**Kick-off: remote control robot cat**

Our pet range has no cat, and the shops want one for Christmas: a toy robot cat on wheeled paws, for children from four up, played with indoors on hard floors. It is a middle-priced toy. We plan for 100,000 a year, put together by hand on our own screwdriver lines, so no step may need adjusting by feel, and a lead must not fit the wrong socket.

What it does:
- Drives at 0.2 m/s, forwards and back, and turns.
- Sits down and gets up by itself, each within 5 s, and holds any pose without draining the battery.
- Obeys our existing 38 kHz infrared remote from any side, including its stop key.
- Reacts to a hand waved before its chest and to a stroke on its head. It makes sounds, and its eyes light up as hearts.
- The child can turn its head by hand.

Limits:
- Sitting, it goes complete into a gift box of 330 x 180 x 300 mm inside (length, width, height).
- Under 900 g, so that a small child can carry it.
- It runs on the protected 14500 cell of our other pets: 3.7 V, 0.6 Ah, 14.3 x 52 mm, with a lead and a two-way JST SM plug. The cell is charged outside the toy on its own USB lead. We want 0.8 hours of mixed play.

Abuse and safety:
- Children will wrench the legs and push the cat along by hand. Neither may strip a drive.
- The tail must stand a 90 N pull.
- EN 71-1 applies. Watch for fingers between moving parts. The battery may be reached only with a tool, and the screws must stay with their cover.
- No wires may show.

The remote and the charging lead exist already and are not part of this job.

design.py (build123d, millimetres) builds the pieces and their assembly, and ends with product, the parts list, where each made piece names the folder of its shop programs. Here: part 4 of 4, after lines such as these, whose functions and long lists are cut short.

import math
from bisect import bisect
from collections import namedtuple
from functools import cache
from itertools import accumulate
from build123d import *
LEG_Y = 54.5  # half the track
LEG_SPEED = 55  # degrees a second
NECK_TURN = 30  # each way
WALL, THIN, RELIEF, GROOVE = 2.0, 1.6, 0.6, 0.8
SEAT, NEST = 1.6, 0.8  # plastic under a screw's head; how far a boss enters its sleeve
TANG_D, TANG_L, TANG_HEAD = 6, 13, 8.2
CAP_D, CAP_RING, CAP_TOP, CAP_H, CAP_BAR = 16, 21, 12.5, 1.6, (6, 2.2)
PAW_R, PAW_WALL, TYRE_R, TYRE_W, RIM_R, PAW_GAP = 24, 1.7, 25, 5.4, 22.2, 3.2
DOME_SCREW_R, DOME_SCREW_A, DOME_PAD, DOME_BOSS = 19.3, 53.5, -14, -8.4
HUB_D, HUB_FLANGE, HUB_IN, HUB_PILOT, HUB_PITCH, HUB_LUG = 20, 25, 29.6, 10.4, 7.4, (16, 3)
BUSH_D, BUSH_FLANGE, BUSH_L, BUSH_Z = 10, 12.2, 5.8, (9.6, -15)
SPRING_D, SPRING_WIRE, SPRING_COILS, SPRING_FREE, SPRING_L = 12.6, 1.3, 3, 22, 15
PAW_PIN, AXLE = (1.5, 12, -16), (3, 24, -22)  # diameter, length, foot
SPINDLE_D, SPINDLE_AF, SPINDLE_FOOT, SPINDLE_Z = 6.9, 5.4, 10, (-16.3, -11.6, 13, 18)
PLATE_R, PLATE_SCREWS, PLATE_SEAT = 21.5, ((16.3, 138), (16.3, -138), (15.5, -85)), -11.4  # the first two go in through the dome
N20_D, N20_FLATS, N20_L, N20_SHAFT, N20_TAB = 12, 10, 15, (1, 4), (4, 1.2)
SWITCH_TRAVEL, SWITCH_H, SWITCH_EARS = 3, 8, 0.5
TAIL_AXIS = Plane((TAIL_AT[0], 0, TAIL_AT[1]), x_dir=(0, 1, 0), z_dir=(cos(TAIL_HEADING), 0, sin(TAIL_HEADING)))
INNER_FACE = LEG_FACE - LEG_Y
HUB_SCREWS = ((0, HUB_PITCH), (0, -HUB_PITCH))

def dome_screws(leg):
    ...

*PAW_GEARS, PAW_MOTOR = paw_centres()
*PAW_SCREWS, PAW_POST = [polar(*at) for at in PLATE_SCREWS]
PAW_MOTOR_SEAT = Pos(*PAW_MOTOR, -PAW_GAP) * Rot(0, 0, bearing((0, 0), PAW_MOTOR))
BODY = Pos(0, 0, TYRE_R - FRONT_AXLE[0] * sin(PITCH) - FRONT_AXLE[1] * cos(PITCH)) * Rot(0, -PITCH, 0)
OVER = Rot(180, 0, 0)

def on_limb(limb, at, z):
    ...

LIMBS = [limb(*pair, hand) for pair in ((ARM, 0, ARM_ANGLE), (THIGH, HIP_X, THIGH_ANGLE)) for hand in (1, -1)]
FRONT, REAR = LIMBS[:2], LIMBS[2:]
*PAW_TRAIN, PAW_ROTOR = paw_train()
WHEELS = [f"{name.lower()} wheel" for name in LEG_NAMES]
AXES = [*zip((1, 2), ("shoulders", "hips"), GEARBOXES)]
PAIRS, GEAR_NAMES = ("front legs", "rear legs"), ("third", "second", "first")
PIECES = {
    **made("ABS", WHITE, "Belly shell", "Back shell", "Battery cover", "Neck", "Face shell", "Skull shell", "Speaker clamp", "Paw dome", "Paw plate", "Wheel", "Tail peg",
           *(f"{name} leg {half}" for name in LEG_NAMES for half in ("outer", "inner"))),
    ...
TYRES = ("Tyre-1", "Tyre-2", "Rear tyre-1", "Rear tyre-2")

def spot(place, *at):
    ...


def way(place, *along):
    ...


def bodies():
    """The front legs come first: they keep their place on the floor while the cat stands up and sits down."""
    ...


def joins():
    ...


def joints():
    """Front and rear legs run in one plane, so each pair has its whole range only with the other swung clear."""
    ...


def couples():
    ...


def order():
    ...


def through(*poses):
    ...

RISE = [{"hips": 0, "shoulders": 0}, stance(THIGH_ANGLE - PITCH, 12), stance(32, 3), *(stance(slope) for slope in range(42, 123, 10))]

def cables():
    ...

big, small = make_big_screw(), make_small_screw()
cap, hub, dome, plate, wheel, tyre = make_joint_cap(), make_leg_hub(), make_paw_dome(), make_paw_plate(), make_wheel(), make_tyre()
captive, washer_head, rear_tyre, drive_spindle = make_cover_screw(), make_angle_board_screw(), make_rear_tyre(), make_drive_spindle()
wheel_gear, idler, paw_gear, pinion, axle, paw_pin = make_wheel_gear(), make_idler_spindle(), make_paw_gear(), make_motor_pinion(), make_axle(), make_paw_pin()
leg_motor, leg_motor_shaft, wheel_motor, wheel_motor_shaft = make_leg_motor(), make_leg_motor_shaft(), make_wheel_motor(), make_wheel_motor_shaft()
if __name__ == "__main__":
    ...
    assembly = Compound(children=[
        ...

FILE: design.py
        *[on_limb(k, k.leg.cap, 0) * Rot(0, 0, k.hand * k.leg.bar) * Rot(turn, 0, 0) * Pos(0, 0, CAP_TOP - CAP_H) * cap for k in LIMBS for turn in (0, 180)],  # Joint cap
        *[k.place * Pos(0, 0, HUB_IN - LEG_Y) * hub for k in LIMBS],  # Leg hub
        *[on_limb(k, at, INNER_FACE + WALL) * small for k in LIMBS for at in HUB_SCREWS],  # Hub screw
        *[k.paw * dome for k in LIMBS],  # Paw dome
        *[on_limb(k, at, DOME_PAD - SEAT) * OVER * small for k in LIMBS for at in dome_screws(k.leg)],  # Dome screw
        *[k.paw * plate for k in LIMBS],  # Paw plate
        *[k.paw * place * small for k in LIMBS for place in (*(Pos(*at, PLATE_SEAT - SEAT) * OVER for at in PAW_SCREWS), Pos(*PAW_POST, -PAW_GAP))],  # Plate screw
        *[k.paw * Pos(0, 0, AXLE[2]) * axle for k in LIMBS],  # Axle
        *[k.paw * Pos(*at, PAW_PIN[2]) * paw_pin for k in FRONT for at in PAW_GEARS],  # Paw pin
        *[k.paw * place * paw_gear for k in FRONT for place in PAW_TRAIN],  # Paw gear
        *[k.paw * PAW_MOTOR_SEAT * wheel_motor for k in FRONT],  # Wheel motor
        *[k.paw * PAW_ROTOR * wheel_motor_shaft for k in FRONT],  # Wheel motor shaft
        *[k.paw * PAW_ROTOR * Pos(0, 0, -N20_SHAFT[1]) * pinion for k in FRONT],  # Motor pinion
        *[k.paw * wheel_gear for k in FRONT],  # Wheel gear
        *[k.paw * drive_spindle for k in FRONT],  # Drive spindle
        *[k.paw * idler for k in REAR],  # Idler spindle
        *[k.paw * wheel for k in LIMBS],  # Wheel
        *[k.paw * tyre for k in FRONT],  # Tyre
        *[k.paw * rear_tyre for k in REAR],  # Rear tyre
        *[k.paw * Pos(0, 0, SPINDLE_Z[3] + SEAT) * small for k in LIMBS],  # Wheel screw
    ])

    product = {
        "name": "Remote-controlled robot cat",
        "yearly": 100000,
        "pieces": PIECES,
        "bodies": bodies(),
        "joins": joins(),
        "joints": joints(),
        "stops": [{"joint": "neck", "at": end * NECK_TURN, "between": ["Skull shell-1", "Neck-1"]} for end in (1, -1)]
                 + [{"joint": "switch", "at": at, "between": ["Switch lever-1", "Switch-1"]} for at in (-SWITCH_TRAVEL, 0)],
        "couples": couples(),
        "springs": [{"copy": f"Clutch spring-{n}", "from": [legs, spot(g.shaft, 0, 0, BUSH_Z[1])], "to": [legs, spot(g.shaft, 0, 0, BUSH_Z[1] + SPRING_L)]}
                    for (n, _, g), legs in zip(AXES, PAIRS)],
        # It steers best with the front legs upright, where the driven wheels carry three quarters of its weight.
        "rolls": {"along": [1, 0, 0], "wheels": [[*pair] for pair in zip(WHEELS, TYRES)]},
        # Legs, at the bridge's limit of 1 A: 0.0028 N m x 1012 x 0.36. Wheels, at 0.5 A: 0.00105 N m x 118 x 0.65.
        # The legs give their rated torque for the seconds that a trick takes, at half of that speed, which is for light loads
        "drives": [{"joint": name, "by": [f"Leg motor-{n}", f"Leg motor shaft-{n}"], "rated": 0.6, "peak": 1.0, "speed": LEG_SPEED} for n, name, _ in AXES]
                  + [{"joint": WHEELS[n - 1], "by": [f"Wheel motor-{n}", f"Wheel motor shaft-{n}"], "rated": 0.04, "peak": 0.08, "speed": 480} for n in (1, 2)],
        # VBAT: the protected cell, 3.7 V, through its 3 A plug, lead "cell" and the 3 A resettable fuse F1. It is taken out, and charged on its own USB lead.
        # VM: VBAT through Q1 and Q2, which the slide switch turns on; off, it cuts all drives. 0.7 A on average, 3 A with all four motors held.
        # 3V0: U4 from VM, 0.25 A, for the controller U1, the sound memory U6, the sensors and the lamps.
        # Front leg motor and right wheel motor: the bridges of U2 (2 A each), which limit them to 1 A and 0.5 A; leads "front motor" and "right wheel".
        # Rear leg motor and left wheel motor: the bridges of U3, leads "rear motor" and "left wheel". The worms are the brakes.
        # U1 cuts a motor that has stalled for a second: it reads the wheels' currents, and the legs' potentiometers on leads "front angle" and "rear angle".
        # Gesture sensors and badge lamp: U1, lead "chest". Collar lamp: U1, lead "collar". The remote's stop key acts through the receiver and U1.
        # Eye lamps and touch board, which feeds the receiver and reads the foil: U1; speaker: amplifier U7 on VM. Their leads run from the "head" plug through the neck.
        "cables": cables(),
        "order": order(),
        "show": [{"light": True, "seconds": 0.3},
                 *through(*RISE),  # stands up
                 {"move": {"roll": 200, "neck": -25}, "seconds": 1.1},  # the head has no motor: a hand turns it
                 {"move": {"roll": 0, "neck": 0}, "seconds": 1.1},
                 *through(*RISE[::-1])],  # sits down
        "spec": {"grams": 780, "volts": 3.7, "run_hours": 0.8,
                 "loads": [*({"joint": name, "newton_metres": 1.2} for _, name, _ in AXES),  # where the clutches slip
                           *({"on": copy, "newtons": 90, "way": way(BODY * Location(TAIL_AXIS), 0, 0, 1), "at": spot(BODY * Location(TAIL_AXIS), 0, 0, TANG_L)}
                             for copy in ("Tail peg-1", "Right tail half-1"))]},  # a child's pull
    }
